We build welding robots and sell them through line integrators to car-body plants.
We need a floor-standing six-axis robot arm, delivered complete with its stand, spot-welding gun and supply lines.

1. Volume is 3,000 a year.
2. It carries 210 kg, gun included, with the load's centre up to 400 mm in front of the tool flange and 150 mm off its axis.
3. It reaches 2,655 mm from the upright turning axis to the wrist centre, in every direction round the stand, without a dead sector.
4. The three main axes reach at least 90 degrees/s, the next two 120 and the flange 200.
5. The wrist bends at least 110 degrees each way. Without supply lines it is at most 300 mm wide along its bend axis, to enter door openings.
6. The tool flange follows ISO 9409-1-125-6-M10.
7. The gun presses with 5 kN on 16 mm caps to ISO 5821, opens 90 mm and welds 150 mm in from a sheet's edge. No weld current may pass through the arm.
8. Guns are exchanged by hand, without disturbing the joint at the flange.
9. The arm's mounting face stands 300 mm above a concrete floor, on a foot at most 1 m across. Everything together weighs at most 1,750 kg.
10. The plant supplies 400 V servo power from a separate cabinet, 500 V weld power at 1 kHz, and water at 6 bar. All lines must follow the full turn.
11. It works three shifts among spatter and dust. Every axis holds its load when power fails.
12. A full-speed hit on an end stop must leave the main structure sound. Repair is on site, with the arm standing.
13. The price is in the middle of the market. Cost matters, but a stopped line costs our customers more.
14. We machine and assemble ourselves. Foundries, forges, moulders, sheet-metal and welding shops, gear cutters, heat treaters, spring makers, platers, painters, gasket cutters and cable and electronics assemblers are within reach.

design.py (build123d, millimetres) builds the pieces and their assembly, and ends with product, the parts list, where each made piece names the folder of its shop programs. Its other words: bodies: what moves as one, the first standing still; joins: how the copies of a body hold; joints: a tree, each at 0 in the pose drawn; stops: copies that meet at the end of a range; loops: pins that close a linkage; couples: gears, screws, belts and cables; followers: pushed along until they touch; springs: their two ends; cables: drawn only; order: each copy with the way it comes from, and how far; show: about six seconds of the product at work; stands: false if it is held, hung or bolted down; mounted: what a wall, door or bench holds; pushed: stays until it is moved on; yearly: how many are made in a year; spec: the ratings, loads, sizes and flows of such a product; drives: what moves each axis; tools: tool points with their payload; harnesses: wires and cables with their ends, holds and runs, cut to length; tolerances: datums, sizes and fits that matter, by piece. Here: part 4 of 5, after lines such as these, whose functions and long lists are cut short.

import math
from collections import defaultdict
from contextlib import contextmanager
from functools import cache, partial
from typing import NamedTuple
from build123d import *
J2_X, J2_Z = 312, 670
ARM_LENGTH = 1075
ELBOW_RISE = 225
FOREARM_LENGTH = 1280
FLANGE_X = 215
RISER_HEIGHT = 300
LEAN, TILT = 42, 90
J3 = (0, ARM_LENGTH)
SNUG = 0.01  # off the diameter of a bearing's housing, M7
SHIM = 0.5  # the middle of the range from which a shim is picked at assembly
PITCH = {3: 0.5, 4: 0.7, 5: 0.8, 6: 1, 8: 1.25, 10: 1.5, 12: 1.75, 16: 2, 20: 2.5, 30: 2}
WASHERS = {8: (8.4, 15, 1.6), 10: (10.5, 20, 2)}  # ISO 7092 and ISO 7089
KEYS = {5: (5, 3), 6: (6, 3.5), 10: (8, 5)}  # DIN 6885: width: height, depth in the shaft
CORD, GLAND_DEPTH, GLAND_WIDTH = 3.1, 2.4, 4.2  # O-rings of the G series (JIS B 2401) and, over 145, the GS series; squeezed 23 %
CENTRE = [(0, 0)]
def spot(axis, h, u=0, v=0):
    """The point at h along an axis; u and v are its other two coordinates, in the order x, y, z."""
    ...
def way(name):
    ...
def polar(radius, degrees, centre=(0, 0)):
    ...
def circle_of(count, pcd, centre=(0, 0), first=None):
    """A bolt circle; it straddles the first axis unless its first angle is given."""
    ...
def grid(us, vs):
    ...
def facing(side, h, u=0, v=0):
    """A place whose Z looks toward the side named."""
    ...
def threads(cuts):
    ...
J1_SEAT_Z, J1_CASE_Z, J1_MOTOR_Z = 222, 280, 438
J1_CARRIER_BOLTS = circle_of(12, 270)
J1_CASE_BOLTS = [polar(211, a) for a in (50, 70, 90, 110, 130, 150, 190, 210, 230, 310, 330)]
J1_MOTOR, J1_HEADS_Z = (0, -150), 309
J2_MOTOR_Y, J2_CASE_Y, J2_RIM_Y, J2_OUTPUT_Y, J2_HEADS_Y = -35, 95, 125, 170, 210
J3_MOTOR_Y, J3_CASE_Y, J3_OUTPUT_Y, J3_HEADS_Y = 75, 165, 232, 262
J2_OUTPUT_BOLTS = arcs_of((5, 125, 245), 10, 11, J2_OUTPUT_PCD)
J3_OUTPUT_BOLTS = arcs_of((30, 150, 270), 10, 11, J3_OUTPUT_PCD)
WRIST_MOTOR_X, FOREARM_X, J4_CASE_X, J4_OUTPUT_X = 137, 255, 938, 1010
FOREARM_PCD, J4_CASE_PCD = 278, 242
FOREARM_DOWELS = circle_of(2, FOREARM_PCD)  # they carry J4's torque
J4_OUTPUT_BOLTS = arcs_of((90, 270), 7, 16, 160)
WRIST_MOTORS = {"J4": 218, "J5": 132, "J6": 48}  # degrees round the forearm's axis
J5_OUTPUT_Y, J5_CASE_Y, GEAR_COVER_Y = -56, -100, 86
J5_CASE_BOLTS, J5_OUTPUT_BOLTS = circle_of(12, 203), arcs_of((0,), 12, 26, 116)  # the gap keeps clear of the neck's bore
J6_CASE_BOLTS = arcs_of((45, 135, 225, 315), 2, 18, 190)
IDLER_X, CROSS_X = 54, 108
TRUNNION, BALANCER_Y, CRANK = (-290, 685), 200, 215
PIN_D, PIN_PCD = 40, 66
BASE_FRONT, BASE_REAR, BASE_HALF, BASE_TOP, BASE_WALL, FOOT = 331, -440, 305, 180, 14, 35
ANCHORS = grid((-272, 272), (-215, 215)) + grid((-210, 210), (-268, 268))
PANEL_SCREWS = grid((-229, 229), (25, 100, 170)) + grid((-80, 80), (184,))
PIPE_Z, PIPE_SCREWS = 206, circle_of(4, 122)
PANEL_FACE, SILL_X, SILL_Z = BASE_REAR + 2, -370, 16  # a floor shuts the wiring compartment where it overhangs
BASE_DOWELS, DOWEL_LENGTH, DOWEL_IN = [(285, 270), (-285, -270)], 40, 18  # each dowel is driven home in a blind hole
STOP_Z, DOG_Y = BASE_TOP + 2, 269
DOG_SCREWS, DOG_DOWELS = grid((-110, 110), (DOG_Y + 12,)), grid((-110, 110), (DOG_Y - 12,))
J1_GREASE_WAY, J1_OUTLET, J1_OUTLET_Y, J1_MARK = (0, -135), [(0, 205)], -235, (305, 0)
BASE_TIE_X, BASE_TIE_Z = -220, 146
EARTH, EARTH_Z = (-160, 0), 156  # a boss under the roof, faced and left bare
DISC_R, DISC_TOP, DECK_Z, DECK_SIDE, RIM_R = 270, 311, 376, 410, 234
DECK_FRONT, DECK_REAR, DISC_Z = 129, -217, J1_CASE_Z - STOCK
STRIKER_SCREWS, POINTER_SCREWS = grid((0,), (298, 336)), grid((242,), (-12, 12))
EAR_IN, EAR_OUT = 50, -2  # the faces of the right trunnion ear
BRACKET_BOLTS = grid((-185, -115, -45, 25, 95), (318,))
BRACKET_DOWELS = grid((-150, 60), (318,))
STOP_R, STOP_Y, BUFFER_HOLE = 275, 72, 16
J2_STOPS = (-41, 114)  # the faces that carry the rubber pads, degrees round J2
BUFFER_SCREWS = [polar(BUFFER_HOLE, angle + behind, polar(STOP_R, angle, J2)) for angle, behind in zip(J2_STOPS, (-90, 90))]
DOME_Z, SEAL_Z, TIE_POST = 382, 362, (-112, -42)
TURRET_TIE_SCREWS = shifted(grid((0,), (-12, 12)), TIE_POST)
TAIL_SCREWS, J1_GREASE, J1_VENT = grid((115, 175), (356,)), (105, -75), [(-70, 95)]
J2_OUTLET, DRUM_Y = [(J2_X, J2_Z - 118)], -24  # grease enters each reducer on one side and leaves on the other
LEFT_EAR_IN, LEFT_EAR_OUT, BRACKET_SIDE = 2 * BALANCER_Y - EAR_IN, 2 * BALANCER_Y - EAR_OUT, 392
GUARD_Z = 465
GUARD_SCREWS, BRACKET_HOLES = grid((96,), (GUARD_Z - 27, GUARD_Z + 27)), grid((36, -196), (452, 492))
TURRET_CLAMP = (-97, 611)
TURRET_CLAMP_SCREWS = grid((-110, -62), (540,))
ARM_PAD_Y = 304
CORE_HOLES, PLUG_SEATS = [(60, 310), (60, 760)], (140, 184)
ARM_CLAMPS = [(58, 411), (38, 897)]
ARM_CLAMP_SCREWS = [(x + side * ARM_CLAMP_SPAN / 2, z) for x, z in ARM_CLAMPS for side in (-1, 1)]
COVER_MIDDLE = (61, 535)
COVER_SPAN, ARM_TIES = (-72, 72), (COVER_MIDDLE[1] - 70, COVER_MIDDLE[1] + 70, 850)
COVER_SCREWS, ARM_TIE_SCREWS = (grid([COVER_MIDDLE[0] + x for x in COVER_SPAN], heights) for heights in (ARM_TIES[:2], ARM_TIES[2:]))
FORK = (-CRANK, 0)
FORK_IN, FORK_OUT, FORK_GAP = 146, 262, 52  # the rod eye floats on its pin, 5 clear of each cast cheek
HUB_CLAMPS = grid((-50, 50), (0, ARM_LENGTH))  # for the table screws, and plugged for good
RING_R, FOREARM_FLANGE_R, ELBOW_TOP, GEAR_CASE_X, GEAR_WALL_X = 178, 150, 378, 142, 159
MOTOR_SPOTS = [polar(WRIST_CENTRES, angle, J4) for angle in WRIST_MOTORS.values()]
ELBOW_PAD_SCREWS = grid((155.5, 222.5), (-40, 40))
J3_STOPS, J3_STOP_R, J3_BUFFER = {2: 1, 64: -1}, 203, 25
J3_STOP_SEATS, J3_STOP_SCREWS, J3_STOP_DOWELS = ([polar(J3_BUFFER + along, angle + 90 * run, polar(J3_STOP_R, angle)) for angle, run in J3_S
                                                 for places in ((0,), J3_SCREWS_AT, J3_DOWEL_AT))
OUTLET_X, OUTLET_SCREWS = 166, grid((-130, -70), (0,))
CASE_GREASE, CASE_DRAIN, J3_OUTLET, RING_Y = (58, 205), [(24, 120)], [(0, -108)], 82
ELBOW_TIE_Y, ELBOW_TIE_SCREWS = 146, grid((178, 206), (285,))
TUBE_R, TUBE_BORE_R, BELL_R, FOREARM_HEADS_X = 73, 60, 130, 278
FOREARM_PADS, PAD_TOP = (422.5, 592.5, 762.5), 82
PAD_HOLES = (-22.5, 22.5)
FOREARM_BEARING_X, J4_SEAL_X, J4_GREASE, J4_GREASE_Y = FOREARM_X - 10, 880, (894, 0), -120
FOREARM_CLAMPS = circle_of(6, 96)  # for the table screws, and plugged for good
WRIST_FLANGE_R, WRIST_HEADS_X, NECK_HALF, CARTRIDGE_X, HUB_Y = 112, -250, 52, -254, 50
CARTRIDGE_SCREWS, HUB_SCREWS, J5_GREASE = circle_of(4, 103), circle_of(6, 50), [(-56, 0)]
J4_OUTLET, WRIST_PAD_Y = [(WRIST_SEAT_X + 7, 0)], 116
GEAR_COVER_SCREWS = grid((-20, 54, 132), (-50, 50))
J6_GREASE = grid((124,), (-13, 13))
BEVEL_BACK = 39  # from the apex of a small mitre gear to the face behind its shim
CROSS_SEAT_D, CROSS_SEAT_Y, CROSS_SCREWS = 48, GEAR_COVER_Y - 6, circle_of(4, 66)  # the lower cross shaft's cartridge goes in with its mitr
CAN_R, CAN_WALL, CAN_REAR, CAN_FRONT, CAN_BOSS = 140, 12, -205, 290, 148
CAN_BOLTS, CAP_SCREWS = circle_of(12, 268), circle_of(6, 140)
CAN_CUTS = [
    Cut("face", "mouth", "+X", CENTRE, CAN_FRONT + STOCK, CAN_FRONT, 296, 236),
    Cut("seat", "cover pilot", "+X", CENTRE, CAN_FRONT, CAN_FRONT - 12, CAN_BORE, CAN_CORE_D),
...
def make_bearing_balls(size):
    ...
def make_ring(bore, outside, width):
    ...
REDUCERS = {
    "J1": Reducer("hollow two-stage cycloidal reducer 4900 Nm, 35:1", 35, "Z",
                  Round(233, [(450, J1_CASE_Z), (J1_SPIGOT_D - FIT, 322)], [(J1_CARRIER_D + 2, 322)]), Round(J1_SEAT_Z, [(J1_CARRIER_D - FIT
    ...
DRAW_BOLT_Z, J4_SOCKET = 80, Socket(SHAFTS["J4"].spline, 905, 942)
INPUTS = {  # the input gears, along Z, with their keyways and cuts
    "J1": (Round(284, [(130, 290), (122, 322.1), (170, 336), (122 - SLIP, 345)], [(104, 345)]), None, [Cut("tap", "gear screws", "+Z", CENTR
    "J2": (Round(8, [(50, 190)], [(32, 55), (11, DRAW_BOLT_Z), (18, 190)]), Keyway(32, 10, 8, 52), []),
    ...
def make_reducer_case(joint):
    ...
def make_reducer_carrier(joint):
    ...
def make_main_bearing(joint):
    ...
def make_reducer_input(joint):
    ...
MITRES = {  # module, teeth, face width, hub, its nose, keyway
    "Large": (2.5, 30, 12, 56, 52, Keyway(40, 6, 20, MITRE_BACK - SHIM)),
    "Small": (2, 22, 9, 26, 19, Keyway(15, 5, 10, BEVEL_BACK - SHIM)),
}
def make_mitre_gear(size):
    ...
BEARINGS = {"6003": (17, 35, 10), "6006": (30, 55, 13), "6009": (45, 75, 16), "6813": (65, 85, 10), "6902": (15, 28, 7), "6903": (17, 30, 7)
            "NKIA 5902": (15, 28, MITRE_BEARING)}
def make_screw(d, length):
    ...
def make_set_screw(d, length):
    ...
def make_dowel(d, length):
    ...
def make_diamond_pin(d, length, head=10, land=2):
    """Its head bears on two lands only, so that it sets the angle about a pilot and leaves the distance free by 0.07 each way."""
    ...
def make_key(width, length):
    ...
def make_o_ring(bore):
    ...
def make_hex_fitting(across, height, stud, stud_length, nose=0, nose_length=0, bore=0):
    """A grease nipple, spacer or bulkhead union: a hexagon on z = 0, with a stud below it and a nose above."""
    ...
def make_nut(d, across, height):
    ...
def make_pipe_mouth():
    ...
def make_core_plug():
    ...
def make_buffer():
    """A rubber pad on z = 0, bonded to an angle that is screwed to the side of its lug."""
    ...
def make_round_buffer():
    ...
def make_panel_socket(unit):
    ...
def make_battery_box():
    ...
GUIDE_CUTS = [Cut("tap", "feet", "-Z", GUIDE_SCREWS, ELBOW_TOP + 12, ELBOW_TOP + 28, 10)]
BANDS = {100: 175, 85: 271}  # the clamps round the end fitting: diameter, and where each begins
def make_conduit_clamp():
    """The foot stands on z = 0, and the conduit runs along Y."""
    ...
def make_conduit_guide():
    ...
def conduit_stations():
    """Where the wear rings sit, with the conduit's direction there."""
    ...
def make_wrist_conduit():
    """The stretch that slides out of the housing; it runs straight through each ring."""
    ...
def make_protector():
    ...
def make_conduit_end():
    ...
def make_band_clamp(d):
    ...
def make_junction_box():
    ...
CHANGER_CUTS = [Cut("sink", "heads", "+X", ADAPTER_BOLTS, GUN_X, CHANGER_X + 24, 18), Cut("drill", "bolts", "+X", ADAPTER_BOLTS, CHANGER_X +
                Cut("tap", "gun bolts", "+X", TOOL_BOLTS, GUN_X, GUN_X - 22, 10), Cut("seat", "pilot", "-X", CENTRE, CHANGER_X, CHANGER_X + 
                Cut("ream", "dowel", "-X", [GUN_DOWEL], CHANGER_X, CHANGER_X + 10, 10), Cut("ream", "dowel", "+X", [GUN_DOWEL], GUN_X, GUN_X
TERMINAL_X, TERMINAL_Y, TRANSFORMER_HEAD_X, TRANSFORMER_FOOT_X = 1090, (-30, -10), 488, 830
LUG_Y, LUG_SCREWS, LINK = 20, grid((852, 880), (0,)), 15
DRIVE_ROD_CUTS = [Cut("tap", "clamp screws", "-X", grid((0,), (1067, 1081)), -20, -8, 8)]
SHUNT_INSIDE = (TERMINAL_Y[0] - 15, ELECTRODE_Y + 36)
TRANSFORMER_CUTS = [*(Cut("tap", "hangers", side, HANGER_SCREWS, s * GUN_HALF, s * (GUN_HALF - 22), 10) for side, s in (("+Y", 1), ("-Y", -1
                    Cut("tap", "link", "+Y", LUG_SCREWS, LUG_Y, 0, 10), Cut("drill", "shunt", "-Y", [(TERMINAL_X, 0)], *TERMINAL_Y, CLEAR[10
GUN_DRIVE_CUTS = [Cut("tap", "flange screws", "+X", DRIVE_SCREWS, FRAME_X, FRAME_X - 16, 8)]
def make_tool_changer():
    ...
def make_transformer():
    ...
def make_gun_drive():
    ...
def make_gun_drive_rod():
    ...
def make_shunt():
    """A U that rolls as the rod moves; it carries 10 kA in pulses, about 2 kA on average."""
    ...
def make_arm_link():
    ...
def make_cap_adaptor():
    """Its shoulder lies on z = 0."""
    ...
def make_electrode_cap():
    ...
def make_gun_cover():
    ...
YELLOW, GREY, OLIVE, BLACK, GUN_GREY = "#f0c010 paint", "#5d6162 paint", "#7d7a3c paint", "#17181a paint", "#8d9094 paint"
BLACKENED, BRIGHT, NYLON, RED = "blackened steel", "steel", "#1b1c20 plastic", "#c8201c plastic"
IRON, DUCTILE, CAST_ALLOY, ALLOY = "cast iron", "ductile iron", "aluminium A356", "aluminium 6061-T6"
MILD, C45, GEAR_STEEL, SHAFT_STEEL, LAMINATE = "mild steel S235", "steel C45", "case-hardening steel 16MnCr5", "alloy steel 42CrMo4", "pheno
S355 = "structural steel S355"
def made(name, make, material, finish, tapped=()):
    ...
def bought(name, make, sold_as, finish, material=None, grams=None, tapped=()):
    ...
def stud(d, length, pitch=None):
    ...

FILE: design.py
made("J5 quill", make_j5_quill, SHAFT_STEEL, BRIGHT)
made("J6 quill", make_j6_quill, SHAFT_STEEL, BRIGHT)
made("Cross pinion", make_cross_pinion, GEAR_STEEL, BRIGHT)
made("Idler", make_idler, GEAR_STEEL, BRIGHT)
made("Idler pin", make_idler_pin, C45, BRIGHT)
made("Bearing spacer", make_bearing_spacer, C45, BRIGHT)
made("Quill spacer", make_quill_spacer, C45, BRIGHT)
made("Cross cartridge", make_cross_cartridge, C45, BRIGHT)
made("Pivot hub", make_pivot_hub, C45, BRIGHT)
made("Balancer can", make_balancer_can, DUCTILE, YELLOW, threads(CAN_CUTS))
made("Can cover", make_can_cover, DUCTILE, YELLOW, threads(CAN_COVER_CUTS))
made("Rod bush", make_rod_bush, "phosphor bronze", "bronze")
made("Balancer rod", make_balancer_rod, SHAFT_STEEL, "chrome", threads(ROD_CUTS) + [ROD_THREAD])
made("Piston", make_piston, DUCTILE, BRIGHT)
made("Rod eye", make_rod_eye, DUCTILE, YELLOW, threads(EYE_CUTS))
for spring_name in SPRINGS:
    made(f"{spring_name} spring", partial(make_spring, spring_name), "spring steel", BLACKENED)
made("Trunnion pin", make_trunnion_pin, GEAR_STEEL, BLACKENED, threads(TRUNNION_PIN_CUTS))
made("Crank pin", make_crank_pin, GEAR_STEEL, BLACKENED, threads(CRANK_PIN_CUTS))
made("Stop block", make_stop_block, SHAFT_STEEL, GREY)
made("Stop dog", make_stop_dog, SHAFT_STEEL, BLACKENED)
made("Striker", make_striker, S355, YELLOW)
made("J3 stop", make_j3_stop, C45, YELLOW, threads(J3_STOP_CUTS))
made("Tool adapter", make_tool_adapter, C45, BLACKENED, threads(ADAPTER_CUTS))
made("Insulating collar", make_insulating_collar, LAMINATE, "#6b4a2a plastic")
made("Pilot ring", make_pilot_ring, LAMINATE, "#6b4a2a plastic")
made("Gun plate", make_gun_plate, ALLOY, GUN_GREY, threads(GUN_PLATE_CUTS))
made("Docking boss", make_docking_boss, C45, BRIGHT)
made("Drive block", make_drive_block, ALLOY, "aluminium", threads(DRIVE_BLOCK_CUTS))
made("Arm holder", make_arm_holder, ALLOY, "aluminium", threads(ARM_HOLDER_CUTS))
made("Gun arm", make_gun_arm, "copper", "copper", threads(GUN_ARM_CUTS))
made("Electrode holder", make_electrode_holder, "copper", "copper", threads(ELECTRODE_HOLDER_CUTS))
made("Fixed shank", make_fixed_shank, "copper", "copper", threads(FIXED_SHANK_CUTS))
made("Water tube", make_water_tube, "brass C260", "brass")
made("Riser column", make_riser_column, MILD, OLIVE)
made("Encoder board", make_encoder_board, "FR4", "green plastic")
SHEET_FINISHES = {"Riser foot": OLIVE, "Riser top": OLIVE, "Riser gusset": OLIVE, "Connector panel": GREY, "Gun hanger": GUN_GREY, "Docking plate": GUN_GREY, "Insulating disc": NYLON,
                  "Base tie bar": GREY, "Gun cheek": "aluminium", "Insulating plate": NYLON,
                  **dict.fromkeys(("J1 pointer", "Balancer cap", "Arm tie bar", "Elbow tie plate", "Cable cover", "Cable guard", "Outlet box", "Outlet box lid", "Tie post"), YELLOW)}
SHEET_MATERIALS = {"Insulating disc": LAMINATE, "Insulating plate": LAMINATE, "Gun hanger": ALLOY, "Gun cheek": ALLOY, "J1 pointer": S355}
for sheets, make_sheet in ((PLATES, make_plate), (STRIPS, make_folded)):
    for sheet_name, sheet in sheets.items():
        made(sheet_name, partial(make_sheet, sheet), SHEET_MATERIALS.get(sheet_name, MILD), SHEET_FINISHES.get(sheet_name, BLACK), threads(sheet.cuts))

bought("Lip seal", partial(make_ring, 99.7, 125, 12), "rotary shaft seal DIN 3760 100x125x12", "black rubber", "rubber NBR", 70)
bought("J4 lip seal", partial(make_ring, 49.7, 72, 8), "rotary shaft seal DIN 3760 50x72x8", "black rubber", "rubber NBR", 25)
bought("Rod wiper", partial(make_ring, ROD_D - 0.3, 55, 7), "metal-cased rod wiper 45x55x7", "black rubber", "rubber NBR", 14)
bought("Pipe mouth", make_pipe_mouth, "push-on cable protection bush for 100x5 tube", NYLON, "PA6", 35)
bought("Needle bearing", partial(make_ring, PIN_D, 47.04, 20), "sealed drawn cup needle roller bearing HK4020-2RS, 40x47x20", BRIGHT, "steel", 49)
bought("Thrust washer", partial(make_ring, 40.2, 62, 1.9), "bronze thrust washer 40x62x1.9", "bronze", "phosphor bronze", 29)
bought("Sealing washer", partial(make_ring, 10.7, 16, 1.5), "bonded sealing washer M10, 10.7x16x1.5", "zinc steel", "steel", 1)
bought("Washer", partial(make_ring, 10.5, 28, 4), "hardened washer DIN 6340 10.5x28x4", BLACKENED, "steel", 17)
bought("Arm washer", partial(make_ring, 13, 24, 2.5), "ISO7089 M12", "zinc steel")
bought("Nipple seal", partial(make_ring, 5.2, 8, 1), "copper sealing washer DIN 7603 A 5x8x1", "copper", "copper")
bought("Anchor washer", partial(make_ring, 21, 37, 3), "ISO7089 M20", BLACKENED)
bought("Earth screw", partial(make_screw, 8, 12), "ISO4762 M8x12", "zinc steel")
bought("Dowel", partial(make_dowel, 10, 20), "ISO2338 10x20", BRIGHT)
bought("Insulating pin", partial(make_dowel, 10, 20), "zirconia dowel pin 10 m6 x 20", "white plastic", "ceramic", 9)  # a steel pin would bridge the insulating disc
bought("Tool dowel", partial(make_dowel, 10, 24), "ISO2338 10x24", BRIGHT)
bought("Diamond pin", partial(make_diamond_pin, 10, 24), "hardened diamond locating pin, straight, 10 x 24", BRIGHT, "steel", 12)
bought("Shear dowel", partial(make_dowel, 16 + SNUG, DOWEL_LENGTH), f"hardened dowel pin ISO 8734 16 m6 x {DOWEL_LENGTH}", BRIGHT, "steel", 63)
bought("Hose nipple", partial(make_hex_fitting, 8, 4, 5, 5, 7, 4, 3), "hose nipple M5 for 6x4 hose", "brass", "brass C360", 3, stud(5, 5))
bought("Grease nipple", partial(make_hex_fitting, 12, 5, 10, 8, 6.5, 8), "grease nipple DIN 71412 A M10x1.5", "zinc steel", "steel", 9, stud(10, 8))
bought("Core plug", make_core_plug, "cup plug 70 with flange", YELLOW, "steel", 170)
bought("Buffer", make_buffer, "rubber stop buffer 44x52x18 on steel angle", "black rubber", "rubber NBR", 140)
bought("J3 buffer", make_round_buffer, "rubber stop buffer 40x25 with stud M8x12, 90 Shore A", "black rubber", "rubber NBR", 65, stud(8, 12))
bought("Stop pad", make_stop_pad, "rubber bumper 24x22x12, 90 Shore A", "black rubber", "rubber NBR", 8)
for bulkhead in SOCKETS.values():
    bought(bulkhead.piece, partial(make_panel_socket, bulkhead), f"heavy-duty bulkhead socket, {bulkhead.insert}", "#8a8d90 paint", "aluminium A380", round(2.3 * bulkhead.span))
bought("Battery box", make_battery_box, "battery case with 4 alkaline D cells, 6 V", NYLON, "ABS", 760)
bought("Water union", partial(make_hex_fitting, 27, 8, 20, 20, 16, 16, 9), "bulkhead hose union M20x1.5", "brass", "brass C360", 85, stud(20, 20, 1.5))
bought("Union nut", partial(make_nut, 20, 27, 6), "lock nut M20x1.5", "brass", "brass C360", 16, [{"male": False, "d": 20, "pitch": 1.5, "from": (0, 0, 0), "to": (0, 0, 6)}])
bought("Board spacer", partial(make_hex_fitting, 5.5, BOARD_RISE, 3, 4, bore=3), "hexagon spacer M3x12, male and female", "brass", "brass C360", 2,
       stud(3, 4) + [{"male": False, "d": 3, "pitch": PITCH[3], "from": (0, 0, BOARD_RISE), "to": (0, 0, 3)}])
bought("Tie rod", partial(make_hex_fitting, 13, 100, 8, 8), "hexagon spacer M8x100", "zinc steel", "steel", 115, stud(8, 8))
bought("Conduit clamp", make_conduit_clamp, "conduit clamp NW 48 with foot", NYLON, "PA6-GF30", 190)
RETRACTOR = "dress pack retraction slide with return spring, 300 mm stroke, conduit NW 48 and wear rings"
bought("Conduit guide", make_conduit_guide, RETRACTOR, NYLON, "PA6-GF30", 6500, threads(GUIDE_CUTS))
bought("Wrist conduit", make_wrist_conduit, RETRACTOR, NYLON, "PA12", 2300)
bought("Protector", make_protector, RETRACTOR, "#2a2c33 plastic", "PA6", 120)
bought("Conduit end", make_conduit_end, "conduit end fitting NW 48 with cable star", NYLON, "PA6-GF30", 900)
for band_d in BANDS:
    bought(f"Band clamp {band_d}", partial(make_band_clamp, band_d), f"hinge-bolt hose clip {band_d} x 20, stainless", "stainless steel", "stainless steel 304", band_d)
bought("Junction box", make_junction_box, "dress pack junction box with couplings for weld current, water and signals", BLACK, "aluminium A380", 2600)
bought("Tool changer", make_tool_changer, "hand-locked robot tool changer 300 kg, master and tool side", GUN_GREY, ALLOY, 11000, threads(CHANGER_CUTS))
bought("Transformer", make_transformer, "welding transformer 1 kHz 90 kVA, 500 V to 9 V DC, water-cooled", GUN_GREY, "steel", 32000, threads(TRANSFORMER_CUTS))
GUN_DRIVE = "servo actuator with roller screw, 6 kN, 125 mm stroke, 400 V, with brake and insulated rod"  # 25 past closing, for cap wear and the arm's spring
bought("Gun drive", make_gun_drive, GUN_DRIVE, BLACK, ALLOY, 10500, threads(GUN_DRIVE_CUTS))
bought("Gun drive rod", make_gun_drive_rod, GUN_DRIVE, "chrome", "steel", 2500, threads(DRIVE_ROD_CUTS))
bought("Shunt", make_shunt, "flexible braided shunt, 600 mm2, with pressed ends", "copper", "copper", 1900)
bought("Arm link", make_arm_link, "flexible braided connector, 600 mm2, with pressed ends", "copper", "copper", 850)
bought("Cap adaptor", make_cap_adaptor, "threaded electrode adaptor M12 for ISO 5821 caps of 16 mm, CuCrZr (ISO 5182 A2/2)", "copper", "copper", 17, stud(12, ADAPTOR_STUD))
bought("Shunt nut", partial(make_nut, 10, 16, 8.4), "ISO4032 M10", "zinc steel")
bought("Electrode cap", make_electrode_cap, "electrode cap ISO 5821 F 16x20", "copper", "copper", 22)
bought("Gun cover", make_gun_cover, "spatter cover of silicone-coated glass cloth", "#8b878c fabric", "fabric", 900)


def screw(d, length):
    return bought(f"Screw M{d}x{length}", partial(make_screw, d, length), f"ISO4762 M{d}x{length}", BLACKENED)


def washer(d):
    return bought(f"Washer M{d}", partial(make_ring, *WASHERS[d]), "hardened washer {}x{}x{}, 300 HV".format(*WASHERS[d]), BLACKENED, "steel")


def set_screw(d, length):
    return bought(f"Set screw M{d}x{length}", partial(make_set_screw, d, length), f"ISO4026 M{d}x{length}", BLACKENED)


# ---------------------------------------------------------------- the links' frames, in the pose
RISER = Rot(0, 0, 180)
BASE = RISER * Pos(0, 0, RISER_HEIGHT)
SHOULDER = BASE * Pos(J2_X, 0, J2_Z)
ARM = SHOULDER * Rot(0, -LEAN, 0)
ARM_TOP = ARM * Pos(0, 0, ARM_LENGTH)
ELBOW = ARM_TOP * Rot(0, LEAN, 0)
FOREARM = ELBOW * Pos(0, 0, ELBOW_RISE)
WRIST = FOREARM * Pos(FOREARM_LENGTH, 0, 0)
TILTED = WRIST * Rot(0, TILT, 0)
CAN = BASE * Pos(TRUNNION[0], BALANCER_Y, TRUNNION[1]) * Rot(0, ROD_SLOPE, 0)
EYE = CAN * Pos(ROD_REACH, 0, 0)
MOTOR_PLACES = {
    "J1": BASE * facing("-Z", J1_MOTOR_Z, *J1_MOTOR) * Rot(0, 0, 180),
    "J2": SHOULDER * facing("+Y", J2_MOTOR_Y) * Rot(0, 0, 90),
    "J3": ELBOW * facing("+Y", J3_MOTOR_Y) * Rot(0, 0, 180),
    **{axis: ELBOW * facing("+X", WRIST_MOTOR_X, *at) for axis, at in zip(WRIST_MOTORS, MOTOR_SPOTS)},
}

# ---------------------------------------------------------------- fitting
PLACES, BODIES, JOINS, ORDER = defaultdict(list), defaultdict(list), [], []
BENCHES = [ORDER]
# The J5 train passes through J4, and the J6 train through J4 and J5, so what lies behind an axis turns with that axis too.
CARRIED = {"J5 rotor": ["J4"], "J6 rotor": ["J4", "J5"], "J6 shaft": ["J5"]}


def shares(body):
    """One body for each such share of a member's turning. The balls and cage of one of its bearings ride on it"""
    return [f"{body} with {axis}" for axis in CARRIED.get(body, [])]


def point(frame, *at):
    return (frame * Pos(*at)).position


def toward(frame, side):
    return point(frame, way(side) if isinstance(side, str) else side) - frame.position


def fit(name, body, place, **joins):
    """Adds a copy to a body. Each keyword is a join, and names the other copy."""
    PLACES[name].append(place)
    copy = f"{name}-{len(PLACES[name])}"
    BODIES[body].append(copy)
    JOINS.extend([copy, other, kind] for kind, other in joins.items())
    return copy


def put(copies, frame, side, travel):
    BENCHES[-1].append({"put": copies, "from": toward(frame, side), "travel": travel})


def mount(name, body, place, side="+Z", travel=150, **joins):
    """Fits one copy, which comes from a side of its own frame, or along a path of moves."""
    copy = fit(name, body, place, **joins)
    if isinstance(side, list):
        BENCHES[-1].append({"put": [copy], "path": [toward(place, move) for move in side]})
    else:
        put([copy], place, side, travel)
    return copy


@contextmanager
def group(name, frame, side, travel):
    """What is fitted inside is built on a bench of its own, and then comes in as one."""
    BENCHES.append([])
    yield
    ORDER.append({"group": name, "steps": BENCHES.pop()})
    put(["@" + name], frame, side, travel)


def screws(body, frame, side, h, spots, d, length, beside=None, washers=False):
    """Screws, set with locking compound, whose heads or washers bear at h and look toward side. Under an overhang they come in sideways, from beside(spot)."""
    for name, rise in [(washer(d), 0), (screw(d, length), WASHERS[d][2])] if washers else [(screw(d, length), 0)]:
        fitted = [fit(name, body, frame * facing(side, h, *at) * Pos(0, 0, rise)) for at in spots]
        if beside:
            BENCHES[-1] += [{"put": [copy], "path": [toward(frame, side) * (length + 20), toward(frame, spot(side, 0, *beside(at)))]} for copy, at in zip(fitted, spots)]
        else:
            put(fitted, frame, side, length + 10)


def plugs(body, frame, side, h, spots):
    """Grease ports are shut with set screws and sealant."""
    put([fit(set_screw(8, 10), body, frame * facing(side, h, *at)) for at in spots], frame, side, 80)


def outward(at):
    return 1.5 * at[0], 1.5 * at[1]


def o_ring(body, frame, bore, side, h, travel=120, **joins):
    name = bought(f"O-ring {'GS' if bore > 145 else 'G'}{round(bore + 0.6)}", partial(make_o_ring, bore), f"ORING {bore}x{CORD}", "black rubber", "rubber NBR")
    mount(name, body, frame * facing(side, h) * Pos(0, 0, -GLAND_DEPTH / 2), travel=travel, **joins)


def key(body, shaft, seat, way_in="+X"):
    width, length = seat.d[0], round(seat.d[1])
    size = f"{width}x{KEYS[width][0]}x{length}"
    name = bought(f"Key {size}", partial(make_key, width, length), f"parallel key DIN 6885 A {size}", BRIGHT, C45)
    mount(name, body, shaft * Pos(seat.end, *seat.spots[0]), way_in, 30)


def bearing(size, place, side, housing, shaft, travel=100, cage=None, outer="press"):
    """A rolling bearing, lightly pressed on its shaft; housing and shaft are (body, copy) for its outer and its inner ring, cage the body of its balls, and outer the outer ring's join."""
    kind = f"sealed deep groove ball bearing {size}-2RS" if size.isdigit() else f"needle roller and angular contact ball bearing {size}"
    unit = "{}, {}x{}x{}".format(kind, *BEARINGS[size]), BRIGHT, "bearing steel 100Cr6"
    rings = [fit(bought(f"Bearing {size} {ring} ring", partial(make_bearing_ring, size, ring), *unit), body, place, **{join: seat})
             for ring, (body, seat), join in (("outer", housing, outer), ("inner", shaft, "press"))]
    put([*rings, fit(bought(f"Bearing {size} balls", partial(make_bearing_balls, size), *unit), cage or housing[0], place)], place, side, travel)


def motor(axis, size, body, phase=0):
    """A servo motor with its O-ring and key. Gives the rotor's frame."""
    m, place, rotor = MOTORS[size], MOTOR_PLACES[axis], MOTOR_PLACES[axis] * Rot(0, 0, phase)
    parts = [  # maker, finish, material, share of the mass, body, place
        ("housing", make_motor_housing, BLACK, ALLOY, 0.22, body, place), ("stator", make_motor_stator, "copper", "steel", 0.40, body, place),
        ("rotor", make_motor_rotor, BRIGHT, "steel", 0.23, f"{axis} rotor", rotor), ("brake", make_motor_brake, BLACKENED, "steel", 0.10, body, place),
        ("encoder", make_motor_encoder, "aluminium", ALLOY, 0.02, body, place), ("cap", make_motor_cap, RED, "PA6-GF30", 0.01, body, place),
        *(("bearing", make_motor_bearing, BRIGHT, "steel", 0.01, on, place * Pos(0, 0, z)) for z, on in zip((-m.length, -6 - m.bearing[2]), shares(f"{axis} rotor") + [body, body]))]
    put([fit(bought(f"{size} motor {part}", partial(make, size), m.rating, finish, material, round(share * m.grams), threads(m.cuts * (part == "rotor"))), on, at)
         for part, make, finish, material, share, on, at in parts], place, "-Z", 100)
    o_ring(body, place, m.ring, "+Z", 0)
    key(f"{axis} rotor", rotor, m.cuts[0])
    return rotor


def motor_bolts(axis, size, body, length):
    m = MOTORS[size]
    screws(body, MOTOR_PLACES[axis], "-Z", -m.flange, circle_of(4, m.pcd), m.bolt, length)


def reducer(joint, case, carrier, gear):
    """A reducer with its O-rings; case, carrier and gear are (body, frame)."""
    unit = REDUCERS[joint]
    bore, width, starts = unit.bearings
    parts = [("case", make_reducer_case, BLACK, 0.36, *case), ("carrier", make_reducer_carrier, BLACKENED, 0.58, *carrier), ("input", make_reducer_input, BRIGHT, 0.03, *gear),
             *(("main bearing", make_main_bearing, BRIGHT, 0.015, case[0], case[1] * facing("+" + unit.axis, start)) for start in starts)]
    put([fit(bought(f"{joint} reducer {part}", partial(make, joint), unit.rating, finish, "steel", round(share * unit.grams),
                    threads({"case": unit.case_cuts, "carrier": unit.carrier_cuts, "input": INPUTS[joint][2]}.get(part, []))), body, place)
         for part, make, finish, share, body, place in parts], case[1], "+" + unit.axis, 100)
    o_ring(*case, *unit.case_ring)
    if unit.carrier_ring:
        o_ring(*carrier, *unit.carrier_ring)


def shim(body, place, bore, outside, side, thickness=SHIM):
    name = bought(f"Shim {bore}x{outside}x{thickness}", partial(make_ring, bore + 0.1, outside - 0.1, thickness), f"shim ring DIN 988 {bore}x{outside}x{thickness}", BRIGHT, "steel")
    mount(name, body, place, side, 160)


def mitre_gear(size, body, place, *keyed, **joins):
    """A mitre gear, on the shim that sets its mesh; keyed places its key."""
    module, count, *_, keyway = MITRES[size]
    shim(body, place * Pos(0, 0, keyway.end), keyway.bore, {"Large": 50, "Small": 21}[size], "-Z")
    key(body, *keyed)
    name = bought(f"{size} mitre gear", partial(make_mitre_gear, size), f"hardened and ground mitre gear, module {module}, {count} teeth", BRIGHT, GEAR_STEEL)
    return mount(name, body, place, "-Z", 160, **joins)


def conduit_clamp(body, seat):
    mount("Conduit clamp", body, seat)
    screws(body, seat, "+Z", CLAMP_FOOT, grid(CLAMP_HOLES, (0,)), 6, 16)


def in_mesh(angle, wheel, pinion):
    """How far a pinion is turned that stands at this angle round its wheel."""
    return 180 + 180 / pinion.count + angle * (1 + wheel.count / pinion.count)


# ---------------------------------------------------------------- assembly, from the floor to the gun
def build_riser():
    foot = mount("Riser foot", "base", RISER)
    column = mount("Riser column", "base", RISER * Pos(0, 0, RISER_PLATE), weld=foot)
    gussets = [mount("Riser gusset", "base", Rot(0, 0, 22.5 + 45 * k) * facing("-Y", GUSSET / 2, COLUMN_D / 2, RISER_PLATE), "+X", weld=foot) for k in range(8)]
    top = mount("Riser top", "base", BASE * Pos(0, 0, RISER_SKIM - RISER_PLATE), weld=column)
    JOINS.extend([gusset, other, "weld"] for gusset in gussets for other in (column, top))  # MAG fillets
    put([fit("Shear dowel", "base", BASE * Pos(*at, -DOWEL_IN), press=top) for at in BASE_DOWELS], BASE, "+Z", 60)

def build_base():
    with group("base", BASE, "+Z", 100):
        mount("Base", "base", BASE)
        mount("Earth screw", "base", BASE * facing("-Z", EARTH_Z - 2, *EARTH), travel=30)
    put([fit("Anchor washer", "base", BASE * Pos(*at, FOOT)) for at in ANCHORS], BASE, "+Z", 200)
    screws("base", BASE, "+Z", FOOT + 3, ANCHORS, 20, 60)
    mount(set_screw(12, 12), "base", BASE * facing("-Y", J1_OUTLET_Y, *J1_OUTLET[0]))
    put([fit("Shear dowel", "base", BASE * Pos(*at, STOP_Z + DOWEL_IN - DOWEL_LENGTH), press="Base-1") for at in DOG_DOWELS], BASE, "+Z", 60)
    mount("Stop dog", "dog", BASE * Pos(0, 0, DOG_PLAY / 4))
    with group("stop block", BASE, "+Z", 100):
        stop = mount("Stop block", "base", BASE)
        for angle in (0, 180):
            mount("Stop pad", "base", BASE * Pos(0, DOG_Y, STOP_Z + DOG_FOOT) * Rot(0, 0, angle) * Pos(DOG_TRAVEL + DOG_HALF, 0, 0), glue=stop)
    screws("base", BASE, "+Z", STOP_BLOCK_CUTS[1].end, DOG_SCREWS, 12, 45)


def build_j1():
    with group("cable pipe", BASE, "+Z", 150):
        mount("Cable pipe", "base", BASE)
        o_ring("base", BASE, 94.4, "-Z", PIPE_GLAND + 1, press="Cable pipe-1")
    screws("base", BASE, "+Z", PIPE_Z + 8, PIPE_SCREWS, 6, 20)
    with group("J1 reducer", BASE, "+Z", 200):
        reducer("J1", ("turret", BASE), ("base", BASE), ("centre gear", BASE))
    screws("base", BASE, "+Z", REDUCERS["J1"].carrier_cuts[0].end, J1_CARRIER_BOLTS, 16, 110)
    mount("Centre gear", "centre gear", BASE)
    screws("centre gear", BASE, "+Z", CENTRE_GEAR_CUTS[0].start, CENTRE_GEAR_SCREWS, 8, 20)
    with group("turret", BASE, "+Z", 200):
        turret = mount("Turret", "turret", BASE)
        mount("Lip seal", "turret", BASE * Pos(0, 0, SEAL_Z), "-Z", press=turret)
        mount("J1 pointer", "turret", BASE * facing("-Z", DISC_Z))
        screws("turret", BASE, "-Z", DISC_Z - 4, POINTER_SCREWS, 6, 16)
    screws("turret", BASE, "+Z", J1_HEADS_Z, J1_CASE_BOLTS, 12, 50)
    mount("Striker", "turret", BASE, "-Y", 60)
    screws("turret", BASE, "-Y", STRIKER[1][0], STRIKER_SCREWS, 12, 50)
    mount("Grease nipple", "turret", BASE * Pos(*J1_GREASE, DOME_Z), travel=60)
    plugs("turret", BASE, "+Z", DOME_Z, J1_VENT)
    plugs("turret", BASE, "-Y", DRUM_Y, J2_OUTLET)
    mount("Pipe mouth", "base", BASE * Pos(0, 0, CABLE_PIPE.end), travel=60, press="Cable pipe-1")
    mount("Tie post", "turret", BASE * Pos(0, TIE_POST[1], 0), travel=60)
    screws("turret", BASE, "+Z", DOME_Z + 6, TURRET_TIE_SCREWS, 8, 16)
    with group("J1 motor", BASE, "+Z", 500):
        rotor = motor("J1", "Main", "turret", -in_mesh(-90, CENTRE_TEETH, J1_PINION_TEETH))
        mount("J1 pinion", "J1 rotor", rotor)
        screws("J1 rotor", rotor, "+Z", J1_PINION.inside[1][1], CENTRE, 10, 55)
    motor_bolts("J1", "Main", "turret", 35)


def arm_drive(joint, body, case, carrier):
    """The reducer and motor of the shoulder or the elbow, on the casting that carries them."""
    bolts = REDUCERS[joint].case_cuts[0]
    with group(f"{joint} reducer", case, "+Y", 450):
        reducer(joint, (body, case), ("arm", carrier), (f"{joint} rotor", MOTOR_PLACES[joint]))
    screws(body, case, "+Y", bolts.start, bolts.spots, 12, 50)
    with group(f"{joint} motor", case, "-Y", 350):
        rotor = motor(joint, "Main", body)
    motor_bolts(joint, "Main", body, 35)
    put([fit(screw(10, 45), f"{joint} rotor", rotor * Pos(0, 0, DRAW_BOLT_Z))], rotor, "+Z", 200)


def build_j2():
    arm_drive("J2", "turret", SHOULDER, ARM)
    for angle, ahead in zip(J2_STOPS, (0, 180)):
        mount("Buffer", "turret", SHOULDER * Pos(spot("Y", 0, *polar(STOP_R, angle))) * Rot(0, ahead - angle, 0), "-Y")
    screws("turret", BASE, "-Y", STOP_Y - 6, BUFFER_SCREWS, 10, 25)
    with group("lower arm", ARM, "+Y", 400):
        arm = mount("Lower arm", "arm", ARM)
        for at, face in zip(CORE_HOLES, PLUG_SEATS):
            mount("Core plug", "arm", ARM * facing("-Y", face, *at), press=arm)
        for centre, heads, holes in (((0, 0), J2_HEADS_Y, HUB_CLAMPS[::2]), (J3, J3_HEADS_Y, HUB_CLAMPS[1::2])):
            mount("Grease nipple", "arm", ARM * facing("+Y", heads, *centre))
            plugs("arm", ARM, "+Y", heads - 10, holes)
    screws("arm", ARM, "+Y", J2_HEADS_Y, J2_OUTPUT_BOLTS, 12, 60)


def build_balancer():
    put([fit("Dowel", "turret", BASE * Pos(*at, DECK_Z - 10), press="Turret-1") for at in BRACKET_DOWELS], BASE, "+Z", 30)
    mount("Balancer bracket", "turret", BASE, [(0, 0, 15), (0, 200, 0)])
    screws("turret", BASE, "+Z", DECK_Z + 26, BRACKET_BOLTS, 16, 45)
    along_can, along_rod = CAN * facing("+X", 0), EYE * facing("+X", 0)
    with group("balancer", CAN, "-X", 700):
        can = mount("Balancer can", "can", CAN)
        for side, face in (("+Y", CAN_BOSS - 20), ("-Y", 20 - CAN_BOSS)):
            mount("Needle bearing", "can", CAN * facing(side, face), press=can)
        with group("balancer rod", CAN, "+X", 450):
            mount("Balancer rod", "rod", along_rod)
            mount("Piston", "rod", along_rod, "-Z")
            screws("rod", EYE, "-X", PISTON.start, CENTRE, 20, 60)
        for name, spring in SPRINGS.items():
            mount(f"{name} spring", "can", EYE * facing("+X", PISTON_FACE + spring.step), travel=520)
        with group("can cover", CAN, "+X", 200):
            cover = mount("Can cover", "can", along_can)
            mount("Rod bush", "can", along_can, press=cover)
            mount("Rod wiper", "can", along_can * Pos(0, 0, ROD_BUSH.inside[0][1]), press="Rod bush-1")
            mount("Grease nipple", "can", along_can * facing("+Y", CAN_R + 4, *BUSH_GREASE[0]))
        screws("can", CAN, "+X", CAN_COVER.end, CAN_BOLTS, 10, 40)
        mount("Balancer cap", "can", CAN * facing("-X", CAN_REAR))
        screws("can", CAN, "-X", CAN_REAR - 3, CAP_SCREWS, 6, 16)
        eye = mount("Rod eye", "rod", EYE, "+X")
        mount(set_screw(8, 10), "rod", EYE * Pos(*EYE_LOCK, ROD_THREAD["d"] / 2 + 10), travel=30)
        for side, sign in (("+Y", 1), ("-Y", -1)):
            mount("Needle bearing", "rod", EYE * facing(side, sign * (EYE_HALF - 20.5)), press=eye)
    for side, inner, outer in (("-Y", EAR_IN + 1.95, EAR_OUT), ("+Y", LEFT_EAR_IN - 1.95, LEFT_EAR_OUT)):
        mount("Thrust washer", "turret", BASE * facing(side, inner, *TRUNNION), "-X", 300)
        mount("Trunnion pin", "turret", BASE * facing(side, outer, *TRUNNION))
        screws("turret", PLACES["Trunnion pin"][-1], "+Z", TRUNNION_PIN.end, PIN_CUTS[0].spots, 8, 25)
    mount("Crank pin", "arm", ARM * facing("+Y", FORK_OUT, *FORK) * Rot(Z=180), travel=200)  # its grease holes look toward the rod
    screws("arm", PLACES["Crank pin"][-1], "+Z", CRANK_PIN.end, PIN_CUTS[0].spots, 8, 25)
    for body, pin in (("turret", "Trunnion pin"), ("arm", "Crank pin")):
        for place in PLACES[pin]:
            mount("Grease nipple", body, place * Pos(0, 0, CRANK_PIN.end), travel=30)


def build_elbow():
    with group("elbow", ELBOW, "-Y", 300):
        housing = mount("Elbow housing", "elbow", ELBOW)
        mount("Grease nipple", "elbow", ELBOW * facing("-X", GEAR_CASE_X, *CASE_GREASE), travel=30)
        plugs("elbow", ELBOW, "-X", GEAR_CASE_X, CASE_DRAIN)
        plugs("elbow", ELBOW, "-Y", RING_Y, J3_OUTLET)
        arm_drive("J3", "elbow", ELBOW, ARM_TOP)
        put([fit("Shear dowel", "elbow", ELBOW * facing("+Y", J3_CASE_Y + DOWEL_IN - DOWEL_LENGTH, *at), press=housing) for at in J3_STOP_DOWELS], ELBOW, "+Y", 60)
        for (angle, run), at in zip(J3_STOPS.items(), J3_STOP_SEATS):
            seat = ELBOW * facing("+Y", J3_CASE_Y, *at) * Rot(0, 0, -angle - 90 * run)
            with group(f"J3 stop at {angle} degrees", seat, "+Z", 100):
                mount("J3 stop", "elbow", seat)
                mount("J3 buffer", "elbow", seat * facing("-X", 0, *J3_STOP_CUTS[-1].spots[0]), travel=30)
        screws("elbow", ELBOW, "+Y", J3_CASE_Y + J3_STOP_CUTS[0].end, J3_STOP_SCREWS, 12, 50)
    screws("arm", ARM_TOP, "+Y", J3_HEADS_Y, J3_OUTPUT_BOLTS, 12, 50)


def build_forearm():
    """The three shafts go into the forearm from behind while it hangs upright, the outermost first; then it is bolted to the elbow as one."""
    line = FOREARM * facing("+X", 0)
    shaft = {axis: (f"{axis} shaft", f"{axis} drive shaft-1") for axis in SHAFTS}
    shim("elbow", line * Pos(0, 0, SHAFTS["J6"].start - SHIM), 25, 35, "+Z")
    put([fit("Tool dowel", "elbow", FOREARM * facing("+X", FOREARM_X - 12, *at), press="Elbow housing-1") for at in FOREARM_DOWELS], FOREARM, "+X", 40)
    o_ring("elbow", FOREARM, 254.3, "+X", FOREARM_X)
    with group("forearm", FOREARM, "+X", 200):
        forearm = mount("Forearm", "elbow", FOREARM)
        plugs("elbow", FOREARM, "-X", FOREARM_BEARING_X, FOREARM_CLAMPS)
        holder = mount("Seal holder", "elbow", line, press=forearm)
        mount("J4 lip seal", "elbow", line * Pos(0, 0, J4_SEAL_X - 8), press=holder)
        mount("Grease nipple", "elbow", FOREARM * facing("-Y", J4_GREASE_Y, *J4_GREASE))
        with group("J4 reducer", line, "+Z", 300):
            reducer("J4", ("elbow", FOREARM), ("wrist", FOREARM), ("J4 shaft", line))
        bolts = REDUCERS["J4"].case_cuts[0]
        screws("elbow", FOREARM, "+X", bolts.start, bolts.spots, 8, 45, washers=True)
        for axis, size, housing in (("J4", "6009", ("elbow", forearm)), ("J5", "6006", ("J4 shaft", "J4 gear-1")), ("J6", "6903", ("J5 shaft", "J5 gear-1"))):
            body, copy = shaft[axis]
            with group(body, line, "-Z", 1000):
                mount(f"{axis} drive shaft", body, line)
                bearing(size, line * Pos(0, 0, GEARS[axis].end), "-Z", housing, shaft[axis], outer="glue")
                key(body, line, SHAFTS[axis].keyseat)
                mount(f"{axis} gear", body, line, "-Z", press=copy)
                if axis == "J6":
                    bearing("6003", line * Pos(0, 0, SHAFTS[axis].start), "-Z", ("elbow", "Elbow housing-1"), shaft[axis], outer="glue")
    screws("elbow", FOREARM, "+X", FOREARM_HEADS_X, circle_of(16, FOREARM_PCD), 10, 40, outward, washers=True)
    for axis, angle in WRIST_MOTORS.items():
        with group(f"{axis} motor", line, "-Z", 450):
            rotor = motor(axis, "Wrist", "elbow", in_mesh(angle, GEAR_TEETH[axis], PINION_TEETH[axis]))
            mount(f"{axis} pinion", f"{axis} rotor", rotor)
            screws(f"{axis} rotor", rotor, "+Z", PINIONS[axis].end, CENTRE, 8, (PINIONS[axis].end - 19) // 5 * 5)
        motor_bolts(axis, "Wrist", "elbow", 25)


def build_cartridge():
    """The two quills that slide on the J5 and J6 drive shafts, each with its mitre gear."""
    line, back = WRIST * facing("+X", 0), WRIST * facing("-X", 0)
    j5, j6 = ("J5 shaft", "J5 quill-1"), ("J6 shaft", "J6 quill-1")
    with group("cartridge", WRIST, "-X", 300):
        cartridge = mount("Cartridge", "wrist", line)
        for at, side in ((J5_QUILL.outside[0][1], "-Z"), (-MITRE_BACK - 12, "+Z")):
            bearing("6909", line * Pos(0, 0, at), side, ("wrist", cartridge), j5)
        mount("J5 quill", j5[0], line, "-Z", 260)
        mitre_gear("Large", j5[0], back, line, J5_QUILL_CUTS[0], press=j5[1])
        bearing("NKIA 5902", line * Pos(0, 0, QUILL_COLLAR), "-Z", j5, j6, 130, "J6 shaft with J5")
        mount("J6 quill", j6[0], line, "-Z", 260)
        mount("Quill spacer", j6[0], line)
        bearing("NKIA 5902", line * Pos(0, 0, QUILL_SPACER.end), "+Z", j5, j6, cage="J6 shaft with J5")
        mitre_gear("Small", j6[0], back, line, J6_QUILL_CUTS[0], [(3.2, 0, 0), (0, 0, 40)], press=j6[1])
    screws("wrist", WRIST, "-X", CARTRIDGE.start, CARTRIDGE_SCREWS, 6, 20)


def build_cross_gears():
    """The J6 drive crosses the J5 axis, and runs down the left cheek over an idler."""
    upper, idler, lower = (TILTED * facing("+Y", 0, x, 0) for x in (0, IDLER_X, CROSS_X))

    def bearings(place, housing, shaft):
        bearing("NKIA 5902", place * Pos(0, 0, BEVEL_BACK), "-Z", housing, shaft)
        mount("Bearing spacer", shaft[0], place)
        bearing("NKIA 5902", place * Pos(0, 0, BEARING_SPACER.end), "+Z", housing, shaft)

    with group("pivot hub", WRIST, "+Y", 100):
        hub = mount("Pivot hub", "wrist", WRIST * facing("+Y", 0))
        bearings(upper, ("wrist", hub), ("upper cross shaft", "Cross pinion-1"))
    screws("wrist", WRIST, "+Y", GEAR_COVER_Y - 7, HUB_SCREWS, 6, 40)
    # The two main bearings of the J5 reducer carry the joint, and this pair steadies the far cheek, 163 mm from their middle.
    # Were the whole tilting moment of 2360 N m taken as a couple over that span, the pair would see 14.5 kN of its static 24.
    for k in range(2):
        bearing("6813", upper * Pos(0, 0, PIVOT_HUB.outside[1][1] + k * BEARINGS["6813"][2]), "+Z", ("tilt", "Tilting housing-1"), ("wrist", hub))
    pinion = mount("Cross pinion", "upper cross shaft", upper)
    mitre_gear("Small", "upper cross shaft", upper, upper, CROSS_PINION_CUTS[0], [(3.2, 0, 0), (0, 0, -160)], press=pinion)
    with group("cross cartridge", WRIST, "+Y", 100):
        cartridge = mount("Cross cartridge", "tilt", lower)
        bearings(lower, ("tilt", cartridge), ("lower cross shaft", "Cross pinion-2"))
        pinion = mount("Cross pinion", "lower cross shaft", lower)
        mitre_gear("Small", "lower cross shaft", lower, lower, CROSS_PINION_CUTS[0], press=pinion)
    screws("tilt", lower, "+Z", GEAR_COVER_Y, CROSS_SCREWS, 4, 16)
    with group("idler", WRIST, "+Y", 60):
        wheel = mount("Idler", "idler", idler)
        for at in (IDLER.start, IDLER.start + 7):
            bearing("6902", idler * Pos(0, 0, at), "+Z", ("idler", wheel), ("tilt", "Idler pin-1"))
        mount("Idler pin", "tilt", idler, press="Tilting housing-1")
        for at in (GEAR_COVER_Y + 1.5, GEAR_COVER_Y):
            shim("tilt", idler * Pos(0, 0, at), 15, 21, "-Z", 1.5)
    mount("Cover gasket", "tilt", TILTED * facing("+Y", GEAR_COVER_Y + (GASKET_FITTED - GASKET.thickness) / 2))
    mount("Gear cover", "tilt", TILTED * Pos(0, GASKET_FITTED, 0), "+Y")
    screws("tilt", PLACES["Gear cover"][0], "+Y", GEAR_COVER_OUT - 7, GEAR_COVER_SCREWS, 6, 30)
    plugs("tilt", PLACES["Gear cover"][0], "+Y", GEAR_COVER_OUT, GEAR_COVER_PLUG)


def build_wrist():
    with group("wrist", WRIST, "+X", 250):
        mount("Wrist body", "wrist", WRIST)
        mount("Tilting housing", "tilt", TILTED, "+X", 250)
        build_cross_gears()
        build_cartridge()
        for joint, size, output, side, gear in (("J5", "Large", ("wrist", WRIST), "-Y", WRIST * facing("-Y", 0)), ("J6", "Small", ("tool", TILTED), "+X", TILTED * facing("+X", CROSS_X))):
            gear *= Rot(0, 0, 180 / MITRES[size][1])
            with group(f"{joint} reducer", TILTED, side, 120):
                reducer(joint, ("tilt", TILTED), output, (f"{joint} input", gear))
                mitre_gear(size, f"{joint} input", gear, gear, INPUTS[joint][2][0], press=f"{joint} reducer input-1")
        screws("tilt", TILTED, "-Y", REDUCERS["J5"].case_cuts[0].end, J5_CASE_BOLTS, 8, 30)
        heads = REDUCERS["J5"].carrier.start
        put([fit("Sealing washer", "wrist", WRIST * facing("-Y", heads, *at)) for at in J5_OUTPUT_BOLTS], WRIST, "-Y", 30)
        screws("wrist", WRIST, "-Y", heads - 1.5, J5_OUTPUT_BOLTS, 10, 80)
        o_ring("tilt", TILTED, 174.3, "-Y", J5_COVER_GLAND + 1, press="J5 reducer case-1")
        mount("J5 cover", "tilt", TILTED, "-Y")
        screws("tilt", TILTED, "-Y", J5_COVER_RIM, J5_COVER_SCREWS, 6, 16)
        plugs("tilt", TILTED, "-Y", J5_COVER_OUT, CENTRE)
        plugs("tilt", TILTED, "-Y", -88, J6_GREASE)
        plugs("wrist", WRIST, "+Z", NECK_HALF, J5_GREASE)
        plugs("wrist", WRIST, "-Y", -WRIST_PAD_Y, J4_OUTLET)
        screws("tilt", TILTED, "+X", REDUCERS["J6"].case_cuts[0].start, J6_CASE_BOLTS, 10, 30)
    screws("wrist", WRIST, "+X", WRIST_HEADS_X, J4_OUTPUT_BOLTS, 10, 35, outward, washers=True)


def electrode_tip(body, holder, side, tip):
    place = TILTED * facing(side, tip, ELECTRODE_Y, 0)
    mount("Water tube", body, place, travel=40, press=holder)
    adaptor = mount("Cap adaptor", body, place * Pos(0, 0, -ADAPTOR_NOSE), travel=40)
    mount("Electrode cap", body, place * Pos(0, 0, -CAP_ON), press=adaptor)
    for name, h in (("Nipple seal", NIPPLE_SEAT), ("Hose nipple", NIPPLE_SEAT + 1)):
        put([fit(name, body, place * facing("+X", h, 0, -depth)) for depth in ELECTRODE_PORTS.values()], place, "+X", 20)


def build_gun_frame():
    with group("gun frame", TILTED, "+X", 320):
        holder = mount("Arm holder", "tool", TILTED)
        mount("Arm link", "tool", TILTED, "-Y")
        screws("tool", TILTED, "-Y", HOLDER_Y - LINK, LINK_SCREWS, 10, 35, washers=True)
        for side, sign in (("+Z", 1), ("-Z", -1)):
            put([fit("Insulating pin", "tool", TILTED * facing(side, sign * (HOLDER_HALF - 10), *at), press=holder) for at in HOLDER_PINS], TILTED, side, 30)
            mount("Insulating plate", "tool", TILTED * Pos(0, 0, min(sign * HOLDER_HALF, sign * FRAME_IN)), side)
            mount("Gun cheek", "tool", TILTED * Pos(0, 0, min(sign * FRAME_IN, sign * FRAME_OUT)), side)
            flange = COLLAR.end - COLLAR_SEAT
            for name, rise in (("Insulating collar", -COLLAR_SEAT), ("Washer", flange)):
                put([fit(name, "tool", TILTED * facing(side, sign * FRAME_OUT, *at) * Pos(0, 0, rise)) for at in HOLDER_SCREWS], TILTED, side, 30)
            screws("tool", TILTED, side, sign * (FRAME_OUT + flange + 4), HOLDER_SCREWS, 10, 45)
    screws("tool", TILTED, "+Y", LUG_Y + LINK, LUG_SCREWS, 10, 35, washers=True)


def build_gun_drive(electrodes):
    with group("gun drive", TILTED, "-Y", 150):
        seat = mount("Drive block", "tool", TILTED)
        put([fit("Gun drive", "tool", TILTED), fit("Gun drive rod", "electrode", electrodes)], TILTED, "-X", 220)
        screws("tool", TILTED, "+X", DRIVE_BLOCK[0][1], DRIVE_SCREWS, 8, 75, washers=True)
    for side, sign in (("+Z", 1), ("-Z", -1)):
        put([fit("Tool dowel", "tool", TILTED * facing(side, sign * (FRAME_IN - 10), *at), press=seat) for at in BLOCK_DOWELS], TILTED, side, 40)
        screws("tool", TILTED, side, sign * FRAME_OUT, BLOCK_SCREWS, 10, 40, washers=True)


def build_gun():
    line, electrodes = TILTED * facing("+X", 0), TILTED * facing("+X", 0, ELECTRODE_Y, 0)
    mount("Insulating pin", "tool", line * Pos(*TOOL_DOWEL, FLANGE_X - 9), press="J6 reducer carrier-1")
    mount("Pilot ring", "tool", line)
    mount("Insulating disc", "tool", line * Pos(0, 0, FLANGE_X))
    mount("Tool adapter", "tool", line)
    put([fit("Insulating collar", "tool", line * Pos(*at)) for at in TOOL_BOLTS], line, "+Z", 60)
    put([fit("Washer", "tool", line * Pos(*at, COLLAR.end)) for at in TOOL_BOLTS], line, "+Z", 60)
    screws("tool", TILTED, "+X", COLLAR.end + 4, TOOL_BOLTS, 10, 30)
    mount("Diamond pin", "tool", line * Pos(*GUN_DOWEL, ADAPTER_X - 9), press="Tool adapter-1")
    with group("dress plate", line, "+Z", 150):
        mount("Dress plate", "tool", line * Pos(0, 0, ADAPTER_X))
        fitting = mount("Conduit end", "tool", line * Pos(*CONDUIT_END), "-Z")
        screws("tool", TILTED, "-X", END_FLANGE_X, circle_of(4, END_PCD, CONDUIT_END), 8, 30)
        for (d, x), side in zip(BANDS.items(), ("-Z", "+Z")):
            mount(f"Band clamp {d}", "tool", line * Pos(*CONDUIT_END, x) * Rot(0, 0, -90), side, clamp=fitting)
    mount("Tool changer", "tool", TILTED, "+X")
    screws("tool", TILTED, "+X", CHANGER_CUTS[0].end, ADAPTER_BOLTS, 10, 45)
    mount("Diamond pin", "tool", line * Pos(*GUN_DOWEL, GUN_X - 14), press="Tool changer-1")
    mount("Gun plate", "tool", TILTED, "+X")
    screws("tool", TILTED, "+X", GUN_PLATE[0][1], TOOL_BOLTS, 10, 40)
    outside = GUN_HALF + HANGER
    with group("gun", line, "+Z", 100):
        mount("Transformer", "tool", TILTED)
        build_gun_frame()
        for side, sign in (("+Y", 1), ("-Y", -1)):
            hanger = mount("Gun hanger", "tool", TILTED * facing(side, sign * GUN_HALF))
            mount("Docking boss", "tool", TILTED * facing(side, 0, DOCK_X, 0), press=hanger)
            mount("Docking plate", "tool", TILTED * facing(side, sign * outside))
            screws("tool", TILTED, side, sign * (outside + DOCK_PLATE), DOCK_SCREWS, 8, 20)
            screws("tool", TILTED, side, sign * outside, HANGER_SCREWS + TONGUE_SCREWS, 10, 30)
        build_gun_drive(electrodes)
        holder = mount("Electrode holder", "electrode", electrodes)
        put([fit(set_screw(8, 10), "electrode", electrodes * facing("-X", -19.98, *at)) for at in DRIVE_ROD_CUTS[0].spots], electrodes, "-X", 20)
        electrode_tip("electrode", holder, "+X", MOVING_TIP)
        mount("Shunt", "electrode", TILTED, "-Z")
        screws("tool", TILTED, "+Y", TERMINAL_Y[1], [(TERMINAL_X, 0)], 10, 45)
        mount("Shunt nut", "tool", TILTED * facing("-Y", SHUNT_INSIDE[0], TERMINAL_X, 0), travel=15)
        screws("electrode", TILTED, "+Y", SHUNT_INSIDE[1], [(SHUNT_X, 0)], 10, 35)
        with group("gun arm", line, "+Z", 170):
            arm = mount("Gun arm", "tool", TILTED)
            shank = mount("Fixed shank", "tool", electrodes, "-Z", 300, press=arm)
            electrode_tip("tool", shank, "-X", FIXED_TIP)
        put([fit("Arm washer", "tool", TILTED * facing("+Y", ARM_HEADS_Y, *at)) for at in ARM_SCREWS], TILTED, "+Y", 30)
        screws("tool", TILTED, "+Y", ARM_HEADS_Y + 2.5, ARM_SCREWS, 12, 45)
    for side, sign in (("+Y", 1), ("-Y", -1)):
        screws("tool", TILTED, side, sign * outside, GUN_PLATE_SCREWS, 10, 30)

def build_cable_holders():
    for z in ARM_TIES:
        mount("Arm tie bar", "arm", ARM * facing("+Y", ARM_PAD_Y, COVER_MIDDLE[0], z))
    screws("arm", ARM, "+Y", ARM_PAD_Y + 3, ARM_TIE_SCREWS, 8, 20)
    mount("Cable guard", "turret", BASE * facing("+Y", 0, 0, GUARD_Z), [(30, 0, 0), (0, 0, 100)])
    screws("turret", BASE, "+Y", BRACKET_SIDE + 4, GUARD_SCREWS, 10, 20)
    mount("Elbow tie plate", "elbow", ELBOW * facing("-Y", ELBOW_TIE_Y + 8), "-Z")
    screws("elbow", ELBOW, "+Y", ELBOW_TIE_Y + 8, ELBOW_TIE_SCREWS, 8, 20)
    mount("Tie rod", "elbow", ELBOW * facing("-Y", ELBOW_TIE_Y, *TIE_ROD), travel=20)
    mount("Tie rod", "tool", TILTED * Pos(*LEAD_ROD, FRAME_OUT), travel=20)
    mount("Cable cover", "arm", ARM * facing("+Y", ARM_PAD_Y + 3, *COVER_MIDDLE))
    screws("arm", ARM, "+Y", ARM_PAD_Y + 5, COVER_SCREWS, 8, 20)


def build_dress_pack():
    with group("tail stand", BASE, "-X", 300):
        plate = mount("Tail plate", "turret", BASE * facing("+X", DECK_REAR - 6))
        mount("Tail stand", "turret", BASE * Pos(TAIL_CLAMP[0] + 36, TAIL_CLAMP[1], 0) * Rot(0, 0, 90), "+Y", weld=plate)
        conduit_clamp("turret", BASE * Pos(*TAIL_CLAMP))
    screws("turret", BASE, "-X", DECK_REAR - 6, TAIL_SCREWS, 10, 25)
    mount("Turret clamp plate", "turret", BASE * facing("-Y", BRACKET_SIDE + 6), "-Z")
    screws("turret", BASE, "+Y", BRACKET_SIDE + 6, TURRET_CLAMP_SCREWS, 10, 20)
    conduit_clamp("turret", BASE * facing("+Y", BRACKET_SIDE + 6, *TURRET_CLAMP) * Rot(0, 0, 90))
    for at in ARM_CLAMPS:
        mount("Clamp bridge", "arm", ARM * facing("+Y", ARM_PAD_Y, *at))
    screws("arm", ARM, "+Y", ARM_PAD_Y + 6, ARM_CLAMP_SCREWS, 12, 25)
    for at in ARM_CLAMPS:
        conduit_clamp("arm", ARM * facing("+Y", ARM_PAD_Y + BRIDGE_RISE, *at))
    pad = FOREARM * Pos(FOREARM_PADS[0], 0, PAD_TOP) * Rot(0, 0, 180)
    mount("Forearm clamp plate", "elbow", pad)
    screws("elbow", pad, "+Z", 8, grid((0,), PAD_HOLES), 10, 20)
    conduit_clamp("elbow", pad * Pos(*FOREARM_CLAMP, 8))
    with group("outlet box", ELBOW, "-Y", 250):
        outlet = mount("Outlet box", "elbow", ELBOW * facing("+Y", 0))
        for z, side in ((OUTLET_HALF, "+Z"), (-OUTLET_HALF - 3, "-Z")):
            mount("Outlet box lid", "elbow", ELBOW * Pos(0, 0, z), side, weld=outlet)
    put([fit(screw(8, 16), "elbow", ELBOW * facing("+X", OUTLET_X + 4, *at)) for at in OUTLET_SCREWS], ELBOW, "+X", 160)
    mount("Junction box", "elbow", ELBOW, "-Y", 250)
    put([fit(screw(4, 12), "elbow", ELBOW * facing("+X", OUTLET_FRONT + 8, *at)) for at in JUNCTION_SCREWS], ELBOW, "+X", 120)
    mount("Guide plate", "elbow", ELBOW * Pos(0, 0, ELBOW_TOP))
    screws("elbow", ELBOW, "+Z", ELBOW_TOP + 12, ELBOW_PAD_SCREWS, 10, 25)
    rings = [fit("Protector", "conduit", ELBOW * Location(station)) for station in conduit_stations()]
    put([fit("Conduit guide", "elbow", ELBOW), fit("Wrist conduit", "conduit", ELBOW), *rings], ELBOW, "+Z", 150)
    screws("elbow", ELBOW, "-Z", ELBOW_TOP, GUIDE_SCREWS, 10, 25)
    ORDER.append({"put": [fit("Gun cover", "tool", TILTED)], "in_place": "tied"})
    for side, sign in (("+Y", 1), ("-Y", -1)):
        screws("tool", TILTED, side, sign * (GUN_HALF + HANGER + 3), COLLAR_SCREWS, 6, 12)


def build_panel():
    """The panel closes the base once the harnesses are plugged in behind it and tied to its bar."""
    outside = BASE_REAR - PANEL
    with group("connector panel", BASE, "-X", 300):
        panel = mount("Connector panel", "base", BASE * facing("+X", outside))
        mount("Base tie bar", "base", BASE * Pos(0, 0, BASE_TIE_Z), "+X", weld=panel)
        put([fit("Earth screw", "base", BASE * facing("-Z", BASE_TIE_Z - 2, *at)) for at in EARTHS.values()], BASE, "-Z", 30)
        mount("Panel gasket", "base", BASE * facing("+X", (BASE_REAR + PANEL_FACE - PANEL_GASKET.thickness) / 2))
        for unit in SOCKETS.values():
            mount(unit.piece, "base", BASE * facing("-X", outside, *unit.at))
        mount("Battery box", "base", BASE, "-X")
        screws("base", BASE, "-X", outside - 4, PLATES["Connector panel"].taps[0][1], 4, 8)
        for at in WATER_PORTS:
            mount("Water union", "base", BASE * facing("-X", outside, *at) * Rot(0, 0, 30))
            mount("Union nut", "base", BASE * facing("+X", BASE_REAR, *at) * Rot(0, 0, 30))
        put([fit("Board spacer", "base", BOARD_PLACE * Pos(*at, -BOARD_RISE)) for at in BOARD_HOLES], BASE, "+X", 30)
        mount("Encoder board", "base", BOARD_PLACE)
        screws("base", BOARD_PLACE, "+Z", BOARD.thickness, BOARD_HOLES, 3, 8)
    screws("base", BASE, "-X", outside, PANEL_SCREWS, 6, 16)


BOARD_PLACE = BASE * facing("+X", BASE_REAR + BOARD_RISE, 0, BOARD_Z)
for build in (build_riser, build_base, build_j1, build_j2, build_balancer, build_elbow, build_forearm, build_wrist, build_gun, build_cable_holders, build_dress_pack, build_panel):
    build()
